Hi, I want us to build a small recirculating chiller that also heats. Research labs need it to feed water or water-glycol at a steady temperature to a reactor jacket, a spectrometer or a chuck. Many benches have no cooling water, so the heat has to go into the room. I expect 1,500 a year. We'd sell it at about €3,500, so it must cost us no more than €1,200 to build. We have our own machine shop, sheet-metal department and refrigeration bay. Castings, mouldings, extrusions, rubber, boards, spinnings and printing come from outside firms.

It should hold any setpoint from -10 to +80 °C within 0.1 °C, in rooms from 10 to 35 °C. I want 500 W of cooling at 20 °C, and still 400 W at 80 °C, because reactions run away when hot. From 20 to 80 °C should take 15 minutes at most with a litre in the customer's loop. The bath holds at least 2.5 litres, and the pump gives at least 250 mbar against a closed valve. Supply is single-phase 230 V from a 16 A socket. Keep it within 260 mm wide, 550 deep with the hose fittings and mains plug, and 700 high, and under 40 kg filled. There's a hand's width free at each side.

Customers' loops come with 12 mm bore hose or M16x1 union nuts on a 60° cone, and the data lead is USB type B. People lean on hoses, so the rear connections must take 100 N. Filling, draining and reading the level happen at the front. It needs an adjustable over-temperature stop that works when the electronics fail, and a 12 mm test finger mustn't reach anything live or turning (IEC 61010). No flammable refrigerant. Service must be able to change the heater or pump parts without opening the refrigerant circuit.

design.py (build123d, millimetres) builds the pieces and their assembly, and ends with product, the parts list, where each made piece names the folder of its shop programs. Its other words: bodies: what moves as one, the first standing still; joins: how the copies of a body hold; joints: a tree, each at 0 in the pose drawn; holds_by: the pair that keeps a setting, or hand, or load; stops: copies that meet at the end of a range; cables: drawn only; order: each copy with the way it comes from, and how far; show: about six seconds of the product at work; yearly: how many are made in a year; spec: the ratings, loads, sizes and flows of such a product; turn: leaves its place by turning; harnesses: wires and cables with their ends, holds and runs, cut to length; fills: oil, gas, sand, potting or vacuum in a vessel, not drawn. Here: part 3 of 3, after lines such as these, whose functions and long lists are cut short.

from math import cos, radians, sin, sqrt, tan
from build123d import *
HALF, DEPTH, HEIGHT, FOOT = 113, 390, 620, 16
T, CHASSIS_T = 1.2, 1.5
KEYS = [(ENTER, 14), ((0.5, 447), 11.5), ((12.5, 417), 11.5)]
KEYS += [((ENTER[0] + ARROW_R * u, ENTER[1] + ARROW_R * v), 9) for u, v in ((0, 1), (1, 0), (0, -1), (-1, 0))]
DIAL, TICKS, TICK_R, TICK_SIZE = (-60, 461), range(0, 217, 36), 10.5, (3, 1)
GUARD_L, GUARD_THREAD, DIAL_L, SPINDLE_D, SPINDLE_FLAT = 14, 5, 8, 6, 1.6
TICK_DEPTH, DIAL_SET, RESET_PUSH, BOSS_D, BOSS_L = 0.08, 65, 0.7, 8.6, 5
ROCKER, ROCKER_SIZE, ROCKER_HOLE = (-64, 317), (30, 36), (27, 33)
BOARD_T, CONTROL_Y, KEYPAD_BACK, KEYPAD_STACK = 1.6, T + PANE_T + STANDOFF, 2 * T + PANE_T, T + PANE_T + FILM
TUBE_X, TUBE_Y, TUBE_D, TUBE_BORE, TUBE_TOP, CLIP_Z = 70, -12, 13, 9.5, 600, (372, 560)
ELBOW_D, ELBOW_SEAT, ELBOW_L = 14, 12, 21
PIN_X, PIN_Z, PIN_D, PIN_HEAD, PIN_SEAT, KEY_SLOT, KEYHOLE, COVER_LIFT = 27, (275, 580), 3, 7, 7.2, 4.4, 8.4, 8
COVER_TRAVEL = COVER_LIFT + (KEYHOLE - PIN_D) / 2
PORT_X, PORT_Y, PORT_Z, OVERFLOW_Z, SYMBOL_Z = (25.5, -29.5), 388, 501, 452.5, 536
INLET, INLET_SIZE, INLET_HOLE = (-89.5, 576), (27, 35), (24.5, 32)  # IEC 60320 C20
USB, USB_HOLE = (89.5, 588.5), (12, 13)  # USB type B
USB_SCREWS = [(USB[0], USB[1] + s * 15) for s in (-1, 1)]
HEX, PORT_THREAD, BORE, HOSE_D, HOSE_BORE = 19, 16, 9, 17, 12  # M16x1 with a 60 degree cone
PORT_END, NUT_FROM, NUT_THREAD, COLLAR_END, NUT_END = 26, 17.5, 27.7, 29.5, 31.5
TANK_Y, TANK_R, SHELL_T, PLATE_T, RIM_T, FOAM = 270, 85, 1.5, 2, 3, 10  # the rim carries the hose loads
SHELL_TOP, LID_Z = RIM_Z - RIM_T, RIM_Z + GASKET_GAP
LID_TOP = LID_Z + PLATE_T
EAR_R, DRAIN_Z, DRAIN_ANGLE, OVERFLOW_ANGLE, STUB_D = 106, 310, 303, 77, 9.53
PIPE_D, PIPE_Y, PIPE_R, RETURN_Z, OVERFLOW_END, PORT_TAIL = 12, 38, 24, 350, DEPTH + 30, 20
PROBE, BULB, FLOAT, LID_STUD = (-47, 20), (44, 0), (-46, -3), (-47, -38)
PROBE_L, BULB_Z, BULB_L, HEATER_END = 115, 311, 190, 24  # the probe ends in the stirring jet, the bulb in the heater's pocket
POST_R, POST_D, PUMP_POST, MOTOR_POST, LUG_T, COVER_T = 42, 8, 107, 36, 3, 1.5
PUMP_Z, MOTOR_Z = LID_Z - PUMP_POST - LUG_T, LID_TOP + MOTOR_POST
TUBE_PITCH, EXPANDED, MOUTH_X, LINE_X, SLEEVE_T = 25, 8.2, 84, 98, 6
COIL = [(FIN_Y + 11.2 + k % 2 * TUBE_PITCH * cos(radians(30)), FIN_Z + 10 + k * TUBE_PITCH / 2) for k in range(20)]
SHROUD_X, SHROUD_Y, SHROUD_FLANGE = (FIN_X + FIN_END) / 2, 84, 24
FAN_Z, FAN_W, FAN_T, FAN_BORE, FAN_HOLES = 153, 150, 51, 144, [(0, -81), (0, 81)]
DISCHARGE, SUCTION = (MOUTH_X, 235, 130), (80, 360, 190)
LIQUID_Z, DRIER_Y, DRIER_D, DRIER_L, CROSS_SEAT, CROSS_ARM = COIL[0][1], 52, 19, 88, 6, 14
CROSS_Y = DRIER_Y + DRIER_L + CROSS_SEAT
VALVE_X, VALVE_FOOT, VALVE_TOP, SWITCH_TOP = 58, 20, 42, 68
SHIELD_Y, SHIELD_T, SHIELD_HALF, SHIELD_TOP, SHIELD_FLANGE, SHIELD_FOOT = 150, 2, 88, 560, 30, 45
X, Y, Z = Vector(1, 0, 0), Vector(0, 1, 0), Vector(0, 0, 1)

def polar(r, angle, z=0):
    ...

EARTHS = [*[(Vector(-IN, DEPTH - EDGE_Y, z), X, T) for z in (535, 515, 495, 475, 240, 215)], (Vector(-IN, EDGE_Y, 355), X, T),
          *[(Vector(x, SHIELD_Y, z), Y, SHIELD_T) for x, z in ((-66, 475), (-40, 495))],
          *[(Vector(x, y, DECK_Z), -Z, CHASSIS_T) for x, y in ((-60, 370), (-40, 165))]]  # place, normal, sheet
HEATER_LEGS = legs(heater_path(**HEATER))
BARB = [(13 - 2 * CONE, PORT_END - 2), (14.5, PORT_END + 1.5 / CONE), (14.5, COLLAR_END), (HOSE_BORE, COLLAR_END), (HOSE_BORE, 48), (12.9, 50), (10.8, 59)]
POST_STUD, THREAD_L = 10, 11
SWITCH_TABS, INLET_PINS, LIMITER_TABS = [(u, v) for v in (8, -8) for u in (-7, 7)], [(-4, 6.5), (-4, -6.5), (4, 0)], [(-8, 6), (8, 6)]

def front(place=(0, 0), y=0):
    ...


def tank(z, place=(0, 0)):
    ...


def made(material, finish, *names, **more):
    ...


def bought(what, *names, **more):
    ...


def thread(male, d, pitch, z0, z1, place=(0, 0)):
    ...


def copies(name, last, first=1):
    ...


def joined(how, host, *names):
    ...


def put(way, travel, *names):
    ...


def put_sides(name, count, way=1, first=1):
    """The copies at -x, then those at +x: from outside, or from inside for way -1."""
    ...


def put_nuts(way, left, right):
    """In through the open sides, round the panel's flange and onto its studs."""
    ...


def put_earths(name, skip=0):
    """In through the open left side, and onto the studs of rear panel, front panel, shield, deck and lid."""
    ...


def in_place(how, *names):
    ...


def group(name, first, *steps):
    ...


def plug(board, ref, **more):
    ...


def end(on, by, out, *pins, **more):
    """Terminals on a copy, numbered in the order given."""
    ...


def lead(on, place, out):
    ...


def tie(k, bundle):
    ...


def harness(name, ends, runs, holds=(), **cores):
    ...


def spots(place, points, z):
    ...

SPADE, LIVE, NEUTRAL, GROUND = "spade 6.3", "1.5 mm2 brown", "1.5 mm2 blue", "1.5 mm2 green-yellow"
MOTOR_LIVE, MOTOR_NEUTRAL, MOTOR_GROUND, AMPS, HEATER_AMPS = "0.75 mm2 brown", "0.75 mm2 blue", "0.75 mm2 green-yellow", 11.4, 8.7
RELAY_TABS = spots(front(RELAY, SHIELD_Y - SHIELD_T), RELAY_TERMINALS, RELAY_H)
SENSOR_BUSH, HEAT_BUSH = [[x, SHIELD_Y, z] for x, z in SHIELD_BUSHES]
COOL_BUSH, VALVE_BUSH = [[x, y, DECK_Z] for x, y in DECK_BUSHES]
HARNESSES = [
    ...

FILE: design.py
    harness("Relay link", {"power": plug("Power", "J7"), "relay": end("Heater relay-1", "fork", -Z, *RELAY_TABS[2:], row=-Y)}, [["power", 60, "relay"]],
            wires=[["SAFE", "power.1", "relay.1", "AWG22 yellow", 0.01], ["HEAT_LOW", "power.2", "relay.2", "AWG22 orange", 0.01]]),
    # Limiter and pressure switch lie in series in the supply of all relays: either stops heater, pump and compressor without software.
    harness("Limiter link", {"power": plug("Power", "J8"), "limiter": end("Limiter-1", SPADE, Y, *spots(front(DIAL, KEYPAD_BACK), LIMITER_TABS, -36))},
            [{"via": ["limiter", 150, [-10, 72, 445], "power"], "cover": "grey sleeve"}],
            wires=[["+12V", "power.1", "limiter.1", "AWG22 red", 0.4], ["LOOP", "power.3", "limiter.2", "AWG22 white", 0.4]]),
    harness("Refrigerant controls", {"power": plug("Power", "J9"), "switch": lead("Pressure switch-1", [LINE_X, CROSS_Y, LIQUID_Z + SWITCH_TOP], Z),
                                     "valve": lead("Injection valve-1", [VALVE_X + 8, CROSS_Y, LIQUID_Z + VALVE_TOP], Z)},
            [{"via": ["power", 245, [50, 100, 335], VALVE_BUSH, [72, 122, 235], "tie"], "cover": "grey sleeve"}, ["tie", 85, "switch"], ["tie", 110, [80, 130, 115], "valve"]],
            {"tie": tie(7, 5)},
            wires=[["LOOP", "power.1", "switch.1", "AWG22 white", 0.4], ["SAFE", "power.2", "switch.2", "AWG22 yellow", 0.4],
                   ["SAFE", "power.3", "valve.1", "AWG22 yellow", 0.25], ["INJECT_LOW", "power.4", "valve.2", "AWG22 violet", 0.25]]),
    harness("Sensors", {"rtd": plug("Control", "J2"), "level": plug("Control", "J3"), "probe": lead("Temperature probe-1", tank(LID_TOP + 16, PROBE).position, Z),
                        "float": lead("Float switch-1", tank(LID_Z + 12, FLOAT).position, Z)},
            [["rtd", 60, "dry"], ["level", 60, "dry"], {"via": ["dry", 145, SENSOR_BUSH, "wet"], "cover": "grey sleeve"}, ["wet", 95, "probe"], ["wet", 70, "float"]],
            {"dry": {"at": [-64, 75, 518], "along": Y}, "wet": {"at": [-60, 215, 520], "along": Y}},
            wires=[*[[net, f"rtd.{k}", f"probe.{k}", f"AWG26 {colour} PTFE"] for k, (net, colour) in
                     enumerate([("FORCE_P", "red"), ("RTD_P", "red"), ("RTD_N", "white"), ("FORCE_N", "white")], 1)],
                   ["LEVEL", "level.1", "float.1", "AWG26 black PTFE"], ["GND", "level.2", "float.2", "AWG26 black PTFE"]]),
    harness("USB lead", {"socket": lead("USB socket-1", [USB[0], DEPTH - T - 28, USB[1]], -Y), "board": plug("Control", "J4")},
            [["socket", 240, "tie", 165, "board"]], {"tie": tie(4, 4)},
            cables=[{"kind": "USB cable", "d": 4, "from": "socket", "to": "board",
                     "cores": [["VBUS", "1", "1", "red", 0.01], ["USB_DM", "2", "2", "white"], ["USB_DP", "3", "3", "green"], ["GND", "4", "4", "black"]]}]),
    harness("Mains cord", {"plug": {"on": "Mains inlet-1", "drawn": "Cord plug-1", "by": "C19", "at": [INLET[0], DEPTH + 68, INLET[1]], "out": Y},
                           "wall": {"by": "open", "at": [-190, 680, 5], "out": -Y}},  # its moulded wall plug is left off
            [["plug", 700, [-115, 540, 480], [-165, 590, 70], "wall"]], after="Cord plug-1",
            cables=[{"kind": "3x1.5 cable", "d": 8.5, "from": "plug", "to": "wall",
                     "cores": [["L_IN", "1", "1", "brown", AMPS], ["N_IN", "2", "2", "blue", AMPS], ["PE", "3", "3", "green-yellow"]]}]),
]

PAINT, STEEL, BLACK = "#d2d2cf paint", "stainless steel", "black plastic"
A2 = dict(material="stainless steel 304", finish=STEEL)
HAIRPINS, RETURN_BENDS = copies("Hairpin", len(COIL) // 2), copies("Return bend", len(COIL) // 2 - 1)

product = {
    "name": "Recirculating heating and cooling chiller",
    "yearly": 1500,
    "pieces": {
        **made("steel DC01", PAINT, "Front panel", "Rear panel", "Side panel", "Top", "Port plate", "Tube cover"),
        **made("galvanised steel DX51D", "zinc steel", "Base", "Deck", "Shroud", "Left end plate", "Right end plate", "Keypad plate"),
        **made("mild steel S235", PAINT, "Cover pin"),
        **made("aluminium 5052-H32", "aluminium", "Splash shield"),
        **made("aluminium 3003-H14", "aluminium", "Fin pack"),
        **made("copper", "copper", "Return bend", "Discharge line", "Liquid line", "Capillary", "Injection tube", "Vapour line", "Suction line"),
        **made("copper", "copper", "Hairpin", set=True),
        **made("brass C360", "brass", "Capillary bush"),
        **made("stainless steel 316", STEEL, "Evaporator", "Riser", "Return pipe", "Overflow tube", "Drain pipe"),
        **made("stainless steel 304", STEEL, "Tank floor", "Tank shell", "Tank rim", "Tank lid", "Overflow stay", "Pump cover", "Hose barb"),
        **made("stainless steel 304", STEEL, "Port", threads=[thread(True, PORT_THREAD, 1, PORT_END, 18)]),
        **made("stainless steel 303", STEEL, "Union nut", threads=[thread(False, PORT_THREAD, 1, NUT_FROM, NUT_THREAD)]),
        **made("stainless steel 304", STEEL, "Pump post",
               threads=[thread(False, 4, 0.7, 0, THREAD_L), thread(True, 4, 0.7, PUMP_POST + POST_STUD, PUMP_POST + 1.5)]),
        **made("stainless steel 303", STEEL, "Motor post",
               threads=[thread(False, 4, 0.7, 0, THREAD_L), thread(False, 4, 0.7, MOTOR_POST, MOTOR_POST - THREAD_L)]),
        **made("stainless steel 316", STEEL, "Pump shaft"),
        **made("stainless steel 303", STEEL, "Coupling"),
        **made("PPS-GF40", "#5a4632 plastic", "Pump casing", "Impeller"),
        **made("ABS", BLACK, "Dial guard", threads=[thread(False, 10, 1, 0, GUARD_THREAD)]),
        **made("ABS", "#b3161b plastic", "Dial"),
        **made("PET", "#ece8dc plastic", "Keypad"),
        **made("PC", "clear", "Keypad pane"),
        **made("ABS", BLACK, "Drip tray"),
        **made("foam", "black rubber", "Gasket", "Foam jacket", "Foam collar", "Foam pad", "Lid foam"),  # closed-cell EPDM
        **made("FR4", "green plastic", "Control board", "Power board"),

        **bought("ISO7045 M4x6", "Side screw", "Plate screw", "Deck screw", "Shield screw", "Shroud screw", "Line screw", **A2),
        **bought("ISO7045 M4x8", "Relay screw", **A2),
        **bought("ISO7045 M4x12", "Foot screw", "Motor screw", "Pump screw", **A2),
        **bought("ISO7045 M4x20", "Tank screw", "Stay screw", **A2),
        **bought("ISO4762 M4x55", "Fan screw"),
        **bought("ISO7045 M3x6", "Clip screw", "Control screw", "Power screw", "USB screw", **A2),
        **bought("ISO7045 M3x8", "Impeller screw", **A2),
        **bought("heavy washer 3.2 x 9 x 1", "Impeller washer", **A2),
        **bought("toothed lock washer 3.2 x 6 x 0.5", "Lock washer", "Limiter washer", **A2),
        **bought("toothed lock washer 4.3 x 8 x 0.5", "Earth washer", "Side washer", "Plate washer", "Fan washer", "Motor washer", "Pump washer", **A2),
        **bought("spacer 7 x 4.3 x 2", "Lid spacer", **A2),
        **bought("threaded spacer M4, 8 x 10", "Earth spacer", **A2, threads=[thread(False, 4, 0.7, 0, FOAM)]),
        **bought("knob compression ring 8.3 x 5", "Dial ring", material="spring steel", finish="blackened steel", flexible=True),
        **bought("ISO4026 M4x5", "Set screw", **A2),
        **bought("CLINCH M4", "Base nut", "Front nut", "Rear nut", "Top nut", "Deck nut", "Relay nut", "End plate nut", "Shroud nut"),
        **bought("CLINCH M3", "Clip nut"),
        **bought("STUD M4x10", "Base stud", "Front stud", "Rear stud", "Earth stud", **A2),
        **bought("STUD M4x15", "Rim stud", **A2),
        **bought("STUD M4x20", "Lid earth stud", **A2),
        **bought("STUD M3x6", "Limiter stud"),
        **bought("STUD M3x8", "Keypad stud", finish=PAINT),
        **bought("STUD M6x30", "Mount stud"),
        **bought("STANDOFF M3x8", "Control standoff"),
        **bought("STANDOFF M3x10", "Power standoff"),
        **bought("ISO4032 M3", "Keypad nut", "Limiter nut"),
        **bought("ISO4032 M4", "Earth nut"),
        **bought("ISO10511 M4", "Frame nut", "Condenser nut", "Stay nut"),
        **bought("ISO10511 M4", "Lid nut", **A2),
        **bought("ISO7040 M6", "Mount nut", "Accumulator nut"),
        **bought("ISO4035 M10x1", "Sensor nut", **A2),  # with the fine pitch, this and the next two are ISO 8675
        **bought("ISO4035 M12x1", "Heater nut", **A2),
        **bought("ISO4035 M14x1.5", "Elbow nut", **A2),
        **bought("wide washer 6.4 x 18 x 1.6", "Mount washer", material="mild steel S235", finish="zinc steel"),
        **bought("compressor mounting sleeve 9 x 18.5", "Mount sleeve", material="mild steel S235", finish="zinc steel"),
        **bought("compressor mounting grommet 26 x 17", "Mount grommet", material="rubber NR", finish="black rubber"),
        **bought("open grommet 22 x 1.5", "Deck grommet", material="rubber EPDM", finish="black rubber"),
        **bought("open grommet 22 x 2", "Shield grommet", material="rubber EPDM", finish="black rubber"),
        **bought("screw-on rubber foot 25 x 16 with steel washer", "Foot", material="rubber", finish="black rubber"),
        **bought("nylon spacer 12 x 4.5 x 10", "Tank spacer", material="PA6", finish="white plastic"),
        **bought("nylon spacer 12 x 4.5 x 8", "Stay spacer", material="PA6", finish="white plastic"),
        **bought("nylon spacer 30 x 6.4 x 6", "Accumulator spacer", material="PA6", finish="white plastic"),
        **bought("self-adhesive cable tie mount 19 x 19", "Tie mount", material="PA6", finish="white plastic"),
        **bought("screw-on clip for 13 mm tube", "Tube clip", material="PA6", finish=BLACK),
        **bought("worm-drive hose clamp 12-20", "Hose clamp", "Link clamp", **A2),
        **bought("worm-drive hose clamp 10-16", "Tube clamp", **A2),
        **bought("silicone tube 9.5 x 13", "Fill tube", "Drip tube", material="silicone", finish="clear", tube=TUBE_D),
        **bought("silicone hose 11 x 17", "Link hose", material="silicone", finish="clear", tube=HOSE_D),
        **bought("braided silicone hose 12 x 17", "Hose", material="silicone", finish="#aab4c2 plastic", tube=HOSE_D),
        **bought("bulkhead elbow, 9.53 compression to 9.5 hose barb", "Fill elbow", **A2, threads=[thread(True, ELBOW_D, 1.5, -ELBOW_L, 0)]),
        **bought("compression nut M14x1.5 with ferrule for 9.53 tube", "Ferrule nut", **A2, threads=[thread(False, ELBOW_D, 1.5, 0, ELBOW_L - ELBOW_SEAT)]),
        **bought("compression gland M10x1 for 6 mm probes, PTFE ferrule", "Bulb gland", **A2, threads=[thread(True, 10, 1, 0, -10)]),
        **bought("flanged hose nipple 10 mm", "Tray nipple", material="ABS", finish=BLACK),
        **bought("V-ring shaft seal V-7A", "Shaft seal", material="rubber FKM", finish="black rubber"),
        **bought("slit self-sealing foam pipe insulation 8 x 6", "Leg foam", material="foam", finish="black rubber"),
        **bought("slit self-sealing foam pipe insulation 10 x 6", "Vapour foam", "Suction foam", material="foam", finish="black rubber"),
        **bought("slit self-sealing foam pipe insulation 12 x 9", "Pipe foam", material="foam", finish="black rubber"),
        **bought("slit self-sealing foam pipe insulation 42 x 6, with end cap", "Accumulator foam", material="foam", finish="black rubber"),
        **bought("nylon P-clip 19", "Drier clip", material="PA6", finish=BLACK, flexible=True),
        **bought("nylon flat clip 19 x 2.8", "Capillary clip", material="PA6", finish=BLACK, flexible=True),
        **bought("spun copper filter drier 19 x 88, 15 g", "Drier", material="copper", finish="copper"),
        **bought("brazing cross 6.35, one outlet for a capillary", "Liquid cross", material="brass CW617N", finish="brass"),
        **bought("suction accumulator 42 x 145, 170 cm3, with U-tube, oil hole and injection socket", "Accumulator", material="copper", finish="copper",
                 threads=[thread(True, 6, 1, -16, 0)]),
        **bought("braze-in high-pressure switch, opens at 19 bar, with leads", "Pressure switch", material="brass CW617N", finish="brass", grams=35),
        **bought("braze-in solenoid valve 6.35 for pulsed duty, normally closed, 12 V 3 W, with leads", "Injection valve", material="brass CW617N", finish="brass", grams=130),
        **bought("hermetic piston compressor R134a 9 cm3, 230 V 350 W, with start relay, capacitor and overload protector", "Compressor",
                 material="mild steel S235", finish="black paint", grams=10400),
        **bought("axial fan 172 x 150 x 51, 230 V 30 W", "Fan", material="aluminium A380", finish="black paint", grams=650),
        **bought("axial fan 172 x 150 x 51, 230 V 30 W", "Fan rotor", material="PBT-GF30", finish=BLACK, grams=300),
        **bought("induction motor 230 V 60 W 2800 rpm, fan-cooled, ball bearings, with run capacitor and thermal protector", "Pump motor", material="aluminium A380", finish="aluminium", grams=1400),
        **bought("induction motor 230 V 60 W 2800 rpm, fan-cooled, ball bearings, with run capacitor and thermal protector", "Motor rotor", **A2),
        **bought("coiled tubular immersion heater 230 V 2000 W, sealed ends with leads, sensor pocket", "Heater", **A2, grams=380,
                 threads=[thread(True, 12, 1, LID_TOP + 9, LID_Z, p) for p in HEATER_LEGS]),
        **bought("Pt100 probe 4 x 115, M10x1", "Temperature probe", **A2, threads=[thread(True, 10, 1, 0, -10)]),
        **bought("sensing bulb 6 x 50 with support tube, 190 in all, on the limiter's capillary", "Limiter bulb", **A2),  # sold as one with the limiter
        **bought("reed float switch, M10x1", "Float switch", **A2, grams=40, threads=[thread(True, 10, 1, 12, 0)]),
        **bought("safety thermostat, thermal cut-out 0 to 120 C, 230 V 16 A, hand reset by pressing the spindle", "Limiter", material="steatite", finish="zinc steel", grams=60,
                 threads=[thread(True, 10, 1, KEYPAD_STACK + GUARD_THREAD, 0)]),
        **bought("safety thermostat, thermal cut-out 0 to 120 C, 230 V 16 A, hand reset by pressing the spindle", "Limiter spindle", material="brass C360", finish="brass"),
        **bought("snap-in two-pole rocker switch and circuit breaker 230 V 15 A", "Mains switch", "Rocker", material="PA6 V0", finish=BLACK),
        **bought("snap-in mains inlet IEC 60320 C20 with filter, 250 V 16 A", "Mains inlet", material="PA6 V0", finish=BLACK, grams=70),
        **bought("moulded plug IEC 60320 C19 of the mains cord", "Cord plug", material="PVC", finish=BLACK),
        **bought("panel socket USB-B with lead", "USB socket", material="PVC", finish="nickel",
                 threads=[thread(False, 3, 0.5, 0, -6, (0, z - USB[1])) for x, z in USB_SCREWS]),
        **bought("solid-state relay 230 V 25 A, input 3 to 32 V", "Heater relay", material="PBT-GF30 V0", finish=BLACK, grams=90),
        **bought("graphic LCD 128 x 64, SPI, 3.3 V, with LED backlight", "Display", material="glass", finish="#101614 plastic", grams=40),
        **bought("tact switch 6 x 6 x 9", "Key switch", material="PA6", finish=BLACK),
    },
    "bodies": {
        "cabinet": ["Base-1"],
        "pump": ["Motor rotor-1", "Coupling-1", *copies("Set screw", 2), "Pump shaft-1", "Shaft seal-1", "Impeller-1", "Impeller washer-1", "Lock washer-1", "Impeller screw-1"],
        "fan": ["Fan rotor-1"],
        "dial": ["Limiter spindle-1", "Dial-1", "Dial ring-1"],
        "rocker": ["Rocker-1"],
        "cover": ["Tube cover-1"],
    },
    "joins": [
        # Nuts, studs and standoffs clinch themselves, before any coat: the sheet flows into their grooves
        *joined("press", "Base-1", *copies("Base nut", 11), *copies("Base stud", 2), *copies("Mount stud", 4)),
        *joined("press", "Front panel-1", *copies("Front nut", 2), *copies("Front stud", 2), *copies("Keypad stud", 4), *copies("Clip nut", 2)),
        *joined("press", "Rear panel-1", *copies("Rear nut", 6), *copies("Rear stud", 2), *copies("Earth stud", 6)),
        *joined("press", "Top-1", *copies("Top nut", 4)),
        *joined("press", "Deck-1", *copies("Deck nut", 6), *copies("Earth stud", 11, 10)),
        *joined("press", "Shroud-1", *copies("Shroud nut", 4)),
        *joined("press", "Left end plate-1", *copies("End plate nut", 2)),
        *joined("press", "Right end plate-1", *copies("End plate nut", 4, 3)),
        *joined("press", "Keypad plate-1", *copies("Control standoff", 5), *copies("Limiter stud", 2)),
        *joined("press", "Splash shield-1", *copies("Power standoff", 4), *copies("Relay nut", 2), *copies("Earth stud", 9, 8)),

        ["Earth stud-7", "Front panel-1", "press"], ["Dial-1", "Limiter spindle-1", "press"], ["Dial ring-1", "Dial-1", "clamp"],
        ["Cord plug-1", "Mains inlet-1", "press"],  # its sprung contacts hold it, and a hand pulls it out
        *joined("weld", "Front panel-1", *copies("Cover pin", 4)),  # from behind, before the coat
        # The hairpins are expanded from inside into fins and end plates
        *[join for host in ("Fin pack-1", "Left end plate-1", "Right end plate-1") for join in joined("crimp", host, *HAIRPINS)],
        # The refrigerant circuit is brazed by torch, with silver alloy on steel and brass
        *[[bend, HAIRPINS[k + side], "solder"] for k, bend in enumerate(RETURN_BENDS) for side in (0, 1)],
        *joined("solder", "Discharge line-1", "Compressor-1", HAIRPINS[-1]),
        *joined("solder", "Liquid line-1", HAIRPINS[0], "Drier-1"),
        *joined("solder", "Liquid cross-1", "Drier-1", "Pressure switch-1", "Injection valve-1", "Capillary-1"),
        *joined("solder", "Evaporator-1", "Capillary bush-1", "Vapour line-1"),
        *joined("solder", "Accumulator-1", "Vapour line-1", "Suction line-1", "Injection tube-1"),
        ["Capillary bush-1", "Capillary-1", "solder"], ["Injection tube-1", "Injection valve-1", "solder"], ["Suction line-1", "Compressor-1", "solder"],
        # The tank and its pipes are TIG welded.
        *joined("weld", "Tank shell-1", "Tank floor-1", "Tank rim-1", "Drain pipe-1", "Overflow tube-1"),
        *joined("weld", "Tank rim-1", "Overflow stay-1", *copies("Port", 2), *copies("Rim stud", 6)),
        *joined("weld", "Tank lid-1", "Riser-1", "Return pipe-1", "Lid earth stud-1", *copies("Sensor nut", 2)),
        ["Evaporator-1", "Tank floor-1", "weld"], ["Overflow tube-1", "Overflow stay-1", "weld"],
        *joined("solder", "Control board-1", "Display-1", *copies("Key switch", len(KEYS))),
        *joined("glue", "Keypad pane-1", "Keypad-1", "Keypad plate-1"), ["Tray nipple-1", "Drip tray-1", "glue"],
        *[[f"{foam}-1", f"{host}-1", "glue"] for foam, host in (
            ("Foam jacket", "Tank shell"), ("Foam collar", "Foam jacket"), ("Foam pad", "Tank floor"), ("Lid foam", "Tank lid"), ("Pipe foam", "Riser"),
            ("Leg foam", "Evaporator"), ("Vapour foam", "Vapour line"), ("Accumulator foam", "Accumulator"), ("Suction foam", "Suction line"))],
        ["Pipe foam-2", "Return pipe-1", "glue"],
        *joined("glue", "Splash shield-1", *copies("Tie mount", 5)), ["Tie mount-6", "Deck-1", "glue"], ["Tie mount-7", "Fan-1", "glue"],
        ["Drier clip-1", "Drier-1", "clamp"], ["Capillary clip-1", "Capillary-1", "clamp"],
        ["Bulb gland-1", "Limiter bulb-1", "crimp"], ["Ferrule nut-1", "Drain pipe-1", "crimp"],  # each nut squeezes a ferrule all round
        ["Shaft seal-1", "Pump shaft-1", "press"], ["Drip tube-1", "Tray nipple-1", "press"],
        ["Mains switch-1", "Front panel-1", "snap"], ["Mains inlet-1", "Rear panel-1", "snap"],
        *joined("clamp", "Fill tube-1", "Tube clamp-1", *copies("Tube clip", 2)),
        *joined("clamp", "Hose-1", *copies("Hose clamp", 2)), *[[f"Link clamp-{k + 1}", f"Link hose-{k // 2 + 1}", "clamp"] for k in range(6)],
        # Hoses are pushed on, then squeezed by the clamps
        *joined("press", "Link hose-1", "Pump casing-1", "Riser-1"), *joined("press", "Link hose-2", "Port-1", "Riser-1"),
        *joined("press", "Link hose-3", "Port-2", "Return pipe-1"),
        # Thread locker, which a tool undoes
        *joined("glue", "Coupling-1", *copies("Set screw", 2)), *[[f"Motor post-{k}", f"Pump post-{k}", "glue"] for k in (1, 2, 3)],
        ["Impeller screw-1", "Pump shaft-1", "glue"],
    ],
    "joints": [
        {"name": "pump", "type": "hinge", "on": "cabinet", "moves": "pump", "at": [0, TANK_Y, MOTOR_Z], "axis": Z},
        {"name": "fan", "type": "hinge", "on": "cabinet", "moves": "fan", "at": [SHROUD_X, SHROUD_Y + FAN_T / 2, FAN_Z], "axis": Y},
        {"name": "limit", "type": "turn-slide", "on": "cabinet", "moves": "dial", "at": [DIAL[0], 0, DIAL[1]], "axis": Y,
         "range": {"turn": [DIAL_SET - TICKS[-1], DIAL_SET], "slide": [0, RESET_PUSH]}, "holds_by": ["Limiter-1", "Limiter spindle-1"]},
        {"name": "power", "type": "hinge", "on": "cabinet", "moves": "rocker", "at": [ROCKER[0], 2, ROCKER[1]], "axis": -X, "range": [0, 20],
         "holds_by": ["Mains switch-1", "Rocker-1"]},
        {"name": "unhook", "type": "slide", "on": "cabinet", "moves": "cover", "at": [TUBE_X, 0, PIN_Z[0]], "axis": Z, "range": [0, COVER_TRAVEL],
         "holds_by": "hand"},  # it hangs by its weight; lifted to the keyholes' eyes, it comes off forward
    ],
    "stops": [{"joint": "unhook", "at": lift, "between": ["Tube cover-1", "Cover pin-1"]} for lift in (0, COVER_TRAVEL)],
    "order": [
        {"put": ["Base-1"]}, *put_sides("Base nut", 4, -1), put(Z, 10, *copies("Base nut", 8, 5)),
        put(-Z, 35, *copies("Base nut", 11, 9), *copies("Base stud", 2), *copies("Mount stud", 4)),
        group("shroud", "Shroud-1", put(-Z, 10, *copies("Shroud nut", 2)), put(-Y, 10, *copies("Shroud nut", 4, 3))),
        group("condenser", "Fin pack-1", put(-X, 40, "Left end plate-1"), put(X, 40, "Right end plate-1"),
              *put_sides("End plate nut", 4, -1), put(-X, 190, *HAIRPINS),
              put(X, 25, *RETURN_BENDS, "Liquid line-1"), put(Y, 20, "Drier-1"), put(Y, 20, "Liquid cross-1"), put(Z, 20, "Pressure switch-1"),
              put(-X, 20, "Injection valve-1"), put(Y, 20, "Capillary-1"), put(Z, 30, "Capillary bush-1"),
              group("accumulator", "Accumulator-1", put(Z, 25, "Injection tube-1")), put(-X, 20, "@accumulator"), put(Z, 290, "@shroud"), *put_sides("Shroud screw", 4)),
        put(Z, 10, "Accumulator spacer-1"), put(Z, 40, "@condenser"), put(-Z, 15, "Accumulator nut-1"), {"put": copies("Condenser nut", 2), "path": [Z * 70, Y * 40]},
        in_place("opened", "Drier clip-1", "Capillary clip-1"), put(Z, 10, *copies("Line screw", 3)),
        put(-X, 180, "Fan-1", "Fan rotor-1"), put(Y, 10, *copies("Fan washer", 2)), put(Y, 65, *copies("Fan screw", 2)), put(X, 10, "Tie mount-7"),
        group("compressor", "Compressor-1", put(-Z, 25, *copies("Mount grommet", 4)), put(-Z, 25, *copies("Mount sleeve", 4))),
        put(Z, 60, "@compressor"), put(Z, 12, *copies("Mount washer", 4)), put(Z, 10, *copies("Mount nut", 4)),
        put(X, 30, "Discharge line-1"), put(Z, 30, "Suction line-1", "Vapour line-1"),
        group("deck", "Deck-1", put(-Z, 10, *copies("Deck nut", 6), "Tie mount-6"), put(Z, 15, *copies("Earth stud", 11, 10))),
        put(Z, 30, "@deck"), put(Z, 15, *copies("Deck screw", 2)),
        group("tray", "Drip tray-1", put(-Z, 10, "Tray nipple-1")), put(Z, 30, "@tray"),
        group("coil", "Tank floor-1", put(Z, 70, "Evaporator-1")),
        group("rim", "Tank rim-1", put(-Z, 20, *copies("Rim stud", 6)), put(Y, 30, *copies("Port", 2))),
        group("tank", "Tank shell-1", put(polar(1, DRAIN_ANGLE), 20, "Drain pipe-1"), put(Z, 20, "@rim"), put(-Z, 20, "Overflow stay-1"),
              put(polar(1, OVERFLOW_ANGLE), 25, "Overflow tube-1"), put(-Z, 120, "@coil"), put(-Z, 70, "Foam pad-1"),
              in_place("wound", "Foam jacket-1"), in_place("wound", "Foam collar-1")),
        put(Z, 20, *copies("Tank spacer", 4)), put(Z, 70, "@tank"), put(Z, 25, *copies("Tank screw", 4)), in_place("threaded", "Drip tube-1"),
        group("lid", "Tank lid-1", put(-Z, 25, "Lid earth stud-1"), put(Z, 140, "Riser-1", "Return pipe-1"), put(-Z, 20, *copies("Sensor nut", 2)),
              put(Z, 170, "Temperature probe-1", "Bulb gland-1"), put(-Z, 180, "Float switch-1"), put(Z, 15, "Sensor nut-3"),
              put(-Z, 180, *copies("Pump post", 3)), put(Z, 15, *copies("Motor post", 3)), in_place("opened", "Lid foam-1"),
              group("drive", "Coupling-1", put(Z, 20, "Pump motor-1", "Motor rotor-1"), put(-Z, 20, "Pump shaft-1"), put(X, 10, *copies("Set screw", 2))),
              put(Z, 180, "@drive"), put(Z, 15, *copies("Motor washer", 3)), put(Z, 15, *copies("Motor screw", 3)), put(-Z, 180, "Shaft seal-1"),
              group("casing", "Pump casing-1", put(Z, 20, "Link hose-1"), put(Z, 35, *copies("Link clamp", 2))), put(-Z, 110, "@casing"),
              *[put(-Z, 80, f"{name}-1") for name in ("Impeller", "Impeller washer", "Lock washer", "Impeller screw", "Pump cover")],
              put(-Z, 80, *copies("Pump washer", 3)), put(-Z, 80, *copies("Pump screw", 3)),
              {"put": ["Heater-1"], "path": [Z * -60, polar(2.5, -65), Z * -150]}, put(Z, 26, *copies("Heater nut", 2)), put(Y, 20, "Link clamp-3", "Link clamp-5")),
        put(Z, 20, "Gasket-1"), put(Z, 15, *copies("Lid spacer", 6)), put(-Y, 20, "Link clamp-4", "Link clamp-6"), put(Z, 220, "@lid"),
        put(Z, 15, *copies("Lid nut", 6)), in_place("threaded", *copies("Link hose", 3, 2)),  # slid along the pipes onto the ports
        in_place("opened", "Accumulator foam-1", "Leg foam-1", *copies("Pipe foam", 2)), in_place("opened", "Vapour foam-1", "Suction foam-1"),
        group("shield", "Splash shield-1", put(Y, 15, *copies("Power standoff", 4), *copies("Relay nut", 2)), put(-Y, 15, *copies("Earth stud", 9, 8)),
              put(-Y, 50, "Power board-1", "Heater relay-1"),
              put(-Y, 30, *copies("Power screw", 4), *copies("Relay screw", 2), *copies("Shield grommet", 2), "Tie mount-5"),
              put(-X, 10, *copies("Tie mount", 3)), put(X, 10, "Tie mount-4")),
        {"put": ["@shield"], "path": [Z * 3.6, Y * -170]}, put(Z, 15, *copies("Shield screw", 2), *copies("Deck grommet", 2)),
        put(-X, 120, "Stay spacer-1"), put(-Y, 160, "Stay screw-1"), {"put": ["Stay nut-1"], "path": [Y * 8, X * -120]},
        group("rear", "Rear panel-1", *put_sides("Rear nut", 2, -1), *put_sides("Rear stud", 2), put(-X, 15, *copies("Earth stud", 6)),
              put(-Y, 15, *copies("Rear nut", 6, 3), "USB socket-1"), put(Y, 60, "Mains inlet-1", *copies("USB screw", 2))),
        put(Y, 60, "@rear"), *put_nuts(-Y, "Frame nut-3", "Frame nut-4"),
        group("board", "Control board-1", put(-Y, 15, "Display-1", *copies("Key switch", len(KEYS)))),
        group("knob", "Dial-1", put(Y, 10, "Dial ring-1")),
        group("controls", "Keypad plate-1", put(-Y, 15, *copies("Control standoff", 5), *copies("Limiter stud", 2)), put(-Y, 15, "Keypad pane-1"),
              put(-Y, 15, "Keypad-1"), put(Y, 20, "@board"), put(Y, 15, *copies("Control screw", 5)), put(Y, 40, "Limiter-1", "Limiter spindle-1"),
              put(Y, 40, *copies("Limiter washer", 2)), put(Y, 40, *copies("Limiter nut", 2)), put(-Y, 20, "Dial guard-1"), put(-Y, 20, "@knob")),
        group("front", "Front panel-1", *put_sides("Front nut", 2, -1), *put_sides("Front stud", 2), put(-X, 15, "Earth stud-7"), put(-Y, 15, *copies("Keypad stud", 4)),
              put(Y, 15, *copies("Cover pin", 4), *copies("Clip nut", 2)), put(Y, 30, "@controls"), put(Y, 15, *copies("Keypad nut", 4)),
              put(-Y, 50, "Mains switch-1", "Rocker-1"), put(-Y, 15, *copies("Tube clip", 2)), put(-Y, 25, *copies("Clip screw", 2)),
              put(-Y, 30, "Fill elbow-1"), put(Y, 25, "Elbow nut-1"), put(Y, 15, "Ferrule nut-1")),
        put(-Y, 60, "@front"), *put_nuts(Y, "Frame nut-1", "Frame nut-2"), put(-Z, 20, *copies("Foot", 4)), put(-Z, 30, *copies("Foot screw", 4)),
        put(Z, 25, "Tube clamp-1"), in_place("threaded", "Fill tube-1"), put(Z, 315, "Limiter bulb-1"), put(Z, 25, "Earth spacer-1"),
        *put_earths("Earth washer"), *put_earths("Earth washer", len(EARTHS) + 1), *put_earths("Earth nut"),
        group("top", "Top-1", *put_sides("Top nut", 4, -1)), put(Z, 30, "@top"),
        *put_sides("Side panel", 2), *put_sides("Side washer", 12), *put_sides("Side screw", 12),  # the washers' teeth earth the panels
        put(Y, 50, "Port plate-1"), put(Y, 15, *copies("Plate washer", 4)), put(Y, 15, *copies("Plate screw", 4)),
        {"put": ["Tube cover-1"], "path": [[0, 0, COVER_LIFT], [0, -40, 0]]},
        put(Y, 20, *copies("Hose barb", 2)), put(Y, 50, *copies("Union nut", 2)),
        put(Y, 30, *copies("Hose clamp", 2)), in_place("threaded", "Hose-1"),  # its ends are pushed onto the barbs
        put(Y, 25, "Cord plug-1"),
    ],
    "show": [{"move": {"unhook": COVER_LIFT}, "seconds": 0.6}, {"move": {"unhook": 0}, "seconds": 0.6}, {"move": {"limit.turn": -115}, "seconds": 1},
             {"move": {"power": 20}, "seconds": 0.4}, {"light": True, "seconds": 0.6}, {"move": {"pump": 2160, "fan": 1440}, "seconds": 3, "steady": True}],
    "harnesses": HARNESSES,
    "cables": [{"d": 2.5, "finish": "white plastic", "through": [  # the limiter's own capillary tube in its insulating sleeve
        ["cabinet", [DIAL[0] + 18, 25, DIAL[1]], X], ["cabinet", [-32, 60, 520], Y + Z], ["cabinet", [-30, SHIELD_Y, SHIELD_TOP + 25], X + Y],
        ["cabinet", [52, 235, 565], Y - Z], ["cabinet", tank(BULB_Z + BULB_L, BULB).position, -Z]]}],
    "fills": [{"in": "Tank shell-1", "of": "water", "litres": 2.8}],  # with glycol below 5 C; the 180 g of R134a are left out
    "spec": {
        "size": [None, None, HEIGHT], "grams": 30100 + 2800,  # dry, and its water
        "volts": 230, "watts": 2620, "rpm": 2800, "bar": 0.3, "range_c": [-10, 80], "hot": {"Heater-1": 110},
        "meets": ["water", "ethylene glycol"],
        "wetted": [*[f"{name}-1" for name in ("Tank floor", "Tank shell", "Tank rim", "Tank lid", "Gasket", "Drain pipe", "Fill elbow", "Fill tube",
                                              "Overflow tube", "Evaporator", "Heater", "Bulb gland", "Shaft seal",
                                              "Temperature probe", "Limiter bulb", "Float switch", "Pump shaft", "Impeller", "Pump casing", "Pump cover", "Riser",
                                              "Return pipe", "Hose", "Impeller washer", "Lock washer", "Impeller screw")],
                   *copies("Pump post", 3), *copies("Pump washer", 3), *copies("Pump screw", 3), *copies("Link hose", 3), *copies("Link clamp", 6),
                   *copies("Port", 2), *copies("Hose barb", 2)],
        "mates": [*[[f"Port-{k}", "M16x1", [x, PORT_Y + PORT_END, PORT_Z], Y] for k, x in enumerate(PORT_X, 1)],
                  ["Overflow tube-1", "weld end 9.53", [PORT_X[0], OVERFLOW_END, OVERFLOW_Z], Y],  # a plain end for a push-on hose
                  ["Mains inlet-1", "IEC 60320 C20"], ["USB socket-1", "USB-B"]],
        "flows": [{"of": "water", "bar": 0.3, "in": [8, TANK_Y, PUMP_Z], "out": [PORT_X[0], PORT_Y + BARB[-1][1] - 2, PORT_Z], "bore": 7},
                  {"of": "water", "bar": 0.3, "in": [PORT_X[1], PORT_Y + BARB[-1][1] - 2, PORT_Z], "out": [PORT_X[1], TANK_Y + PIPE_Y, RETURN_Z + 2], "bore": 7},
                  {"of": "R134a", "bar": 21, "in": Vector(DISCHARGE), "out": Vector(SUCTION), "bore": 1}],
        "loads": [{"in": "Hairpin-1", "bar": 21}, {"in": "Evaporator-1", "bar": 10.3},
                  {"on": "Hose barb-1", "newtons": 100, "way": -Z, "at": [PORT_X[0], PORT_Y + BARB[-1][1], PORT_Z]},
                  {"on": "Overflow tube-1", "newtons": 100, "way": -Z, "at": [PORT_X[0], OVERFLOW_END, OVERFLOW_Z]},
                  {"on": "Splash shield-1", "newtons": 50, "way": Y, "at": [0, SHIELD_Y, SHIELD_TOP]}],
    },
}
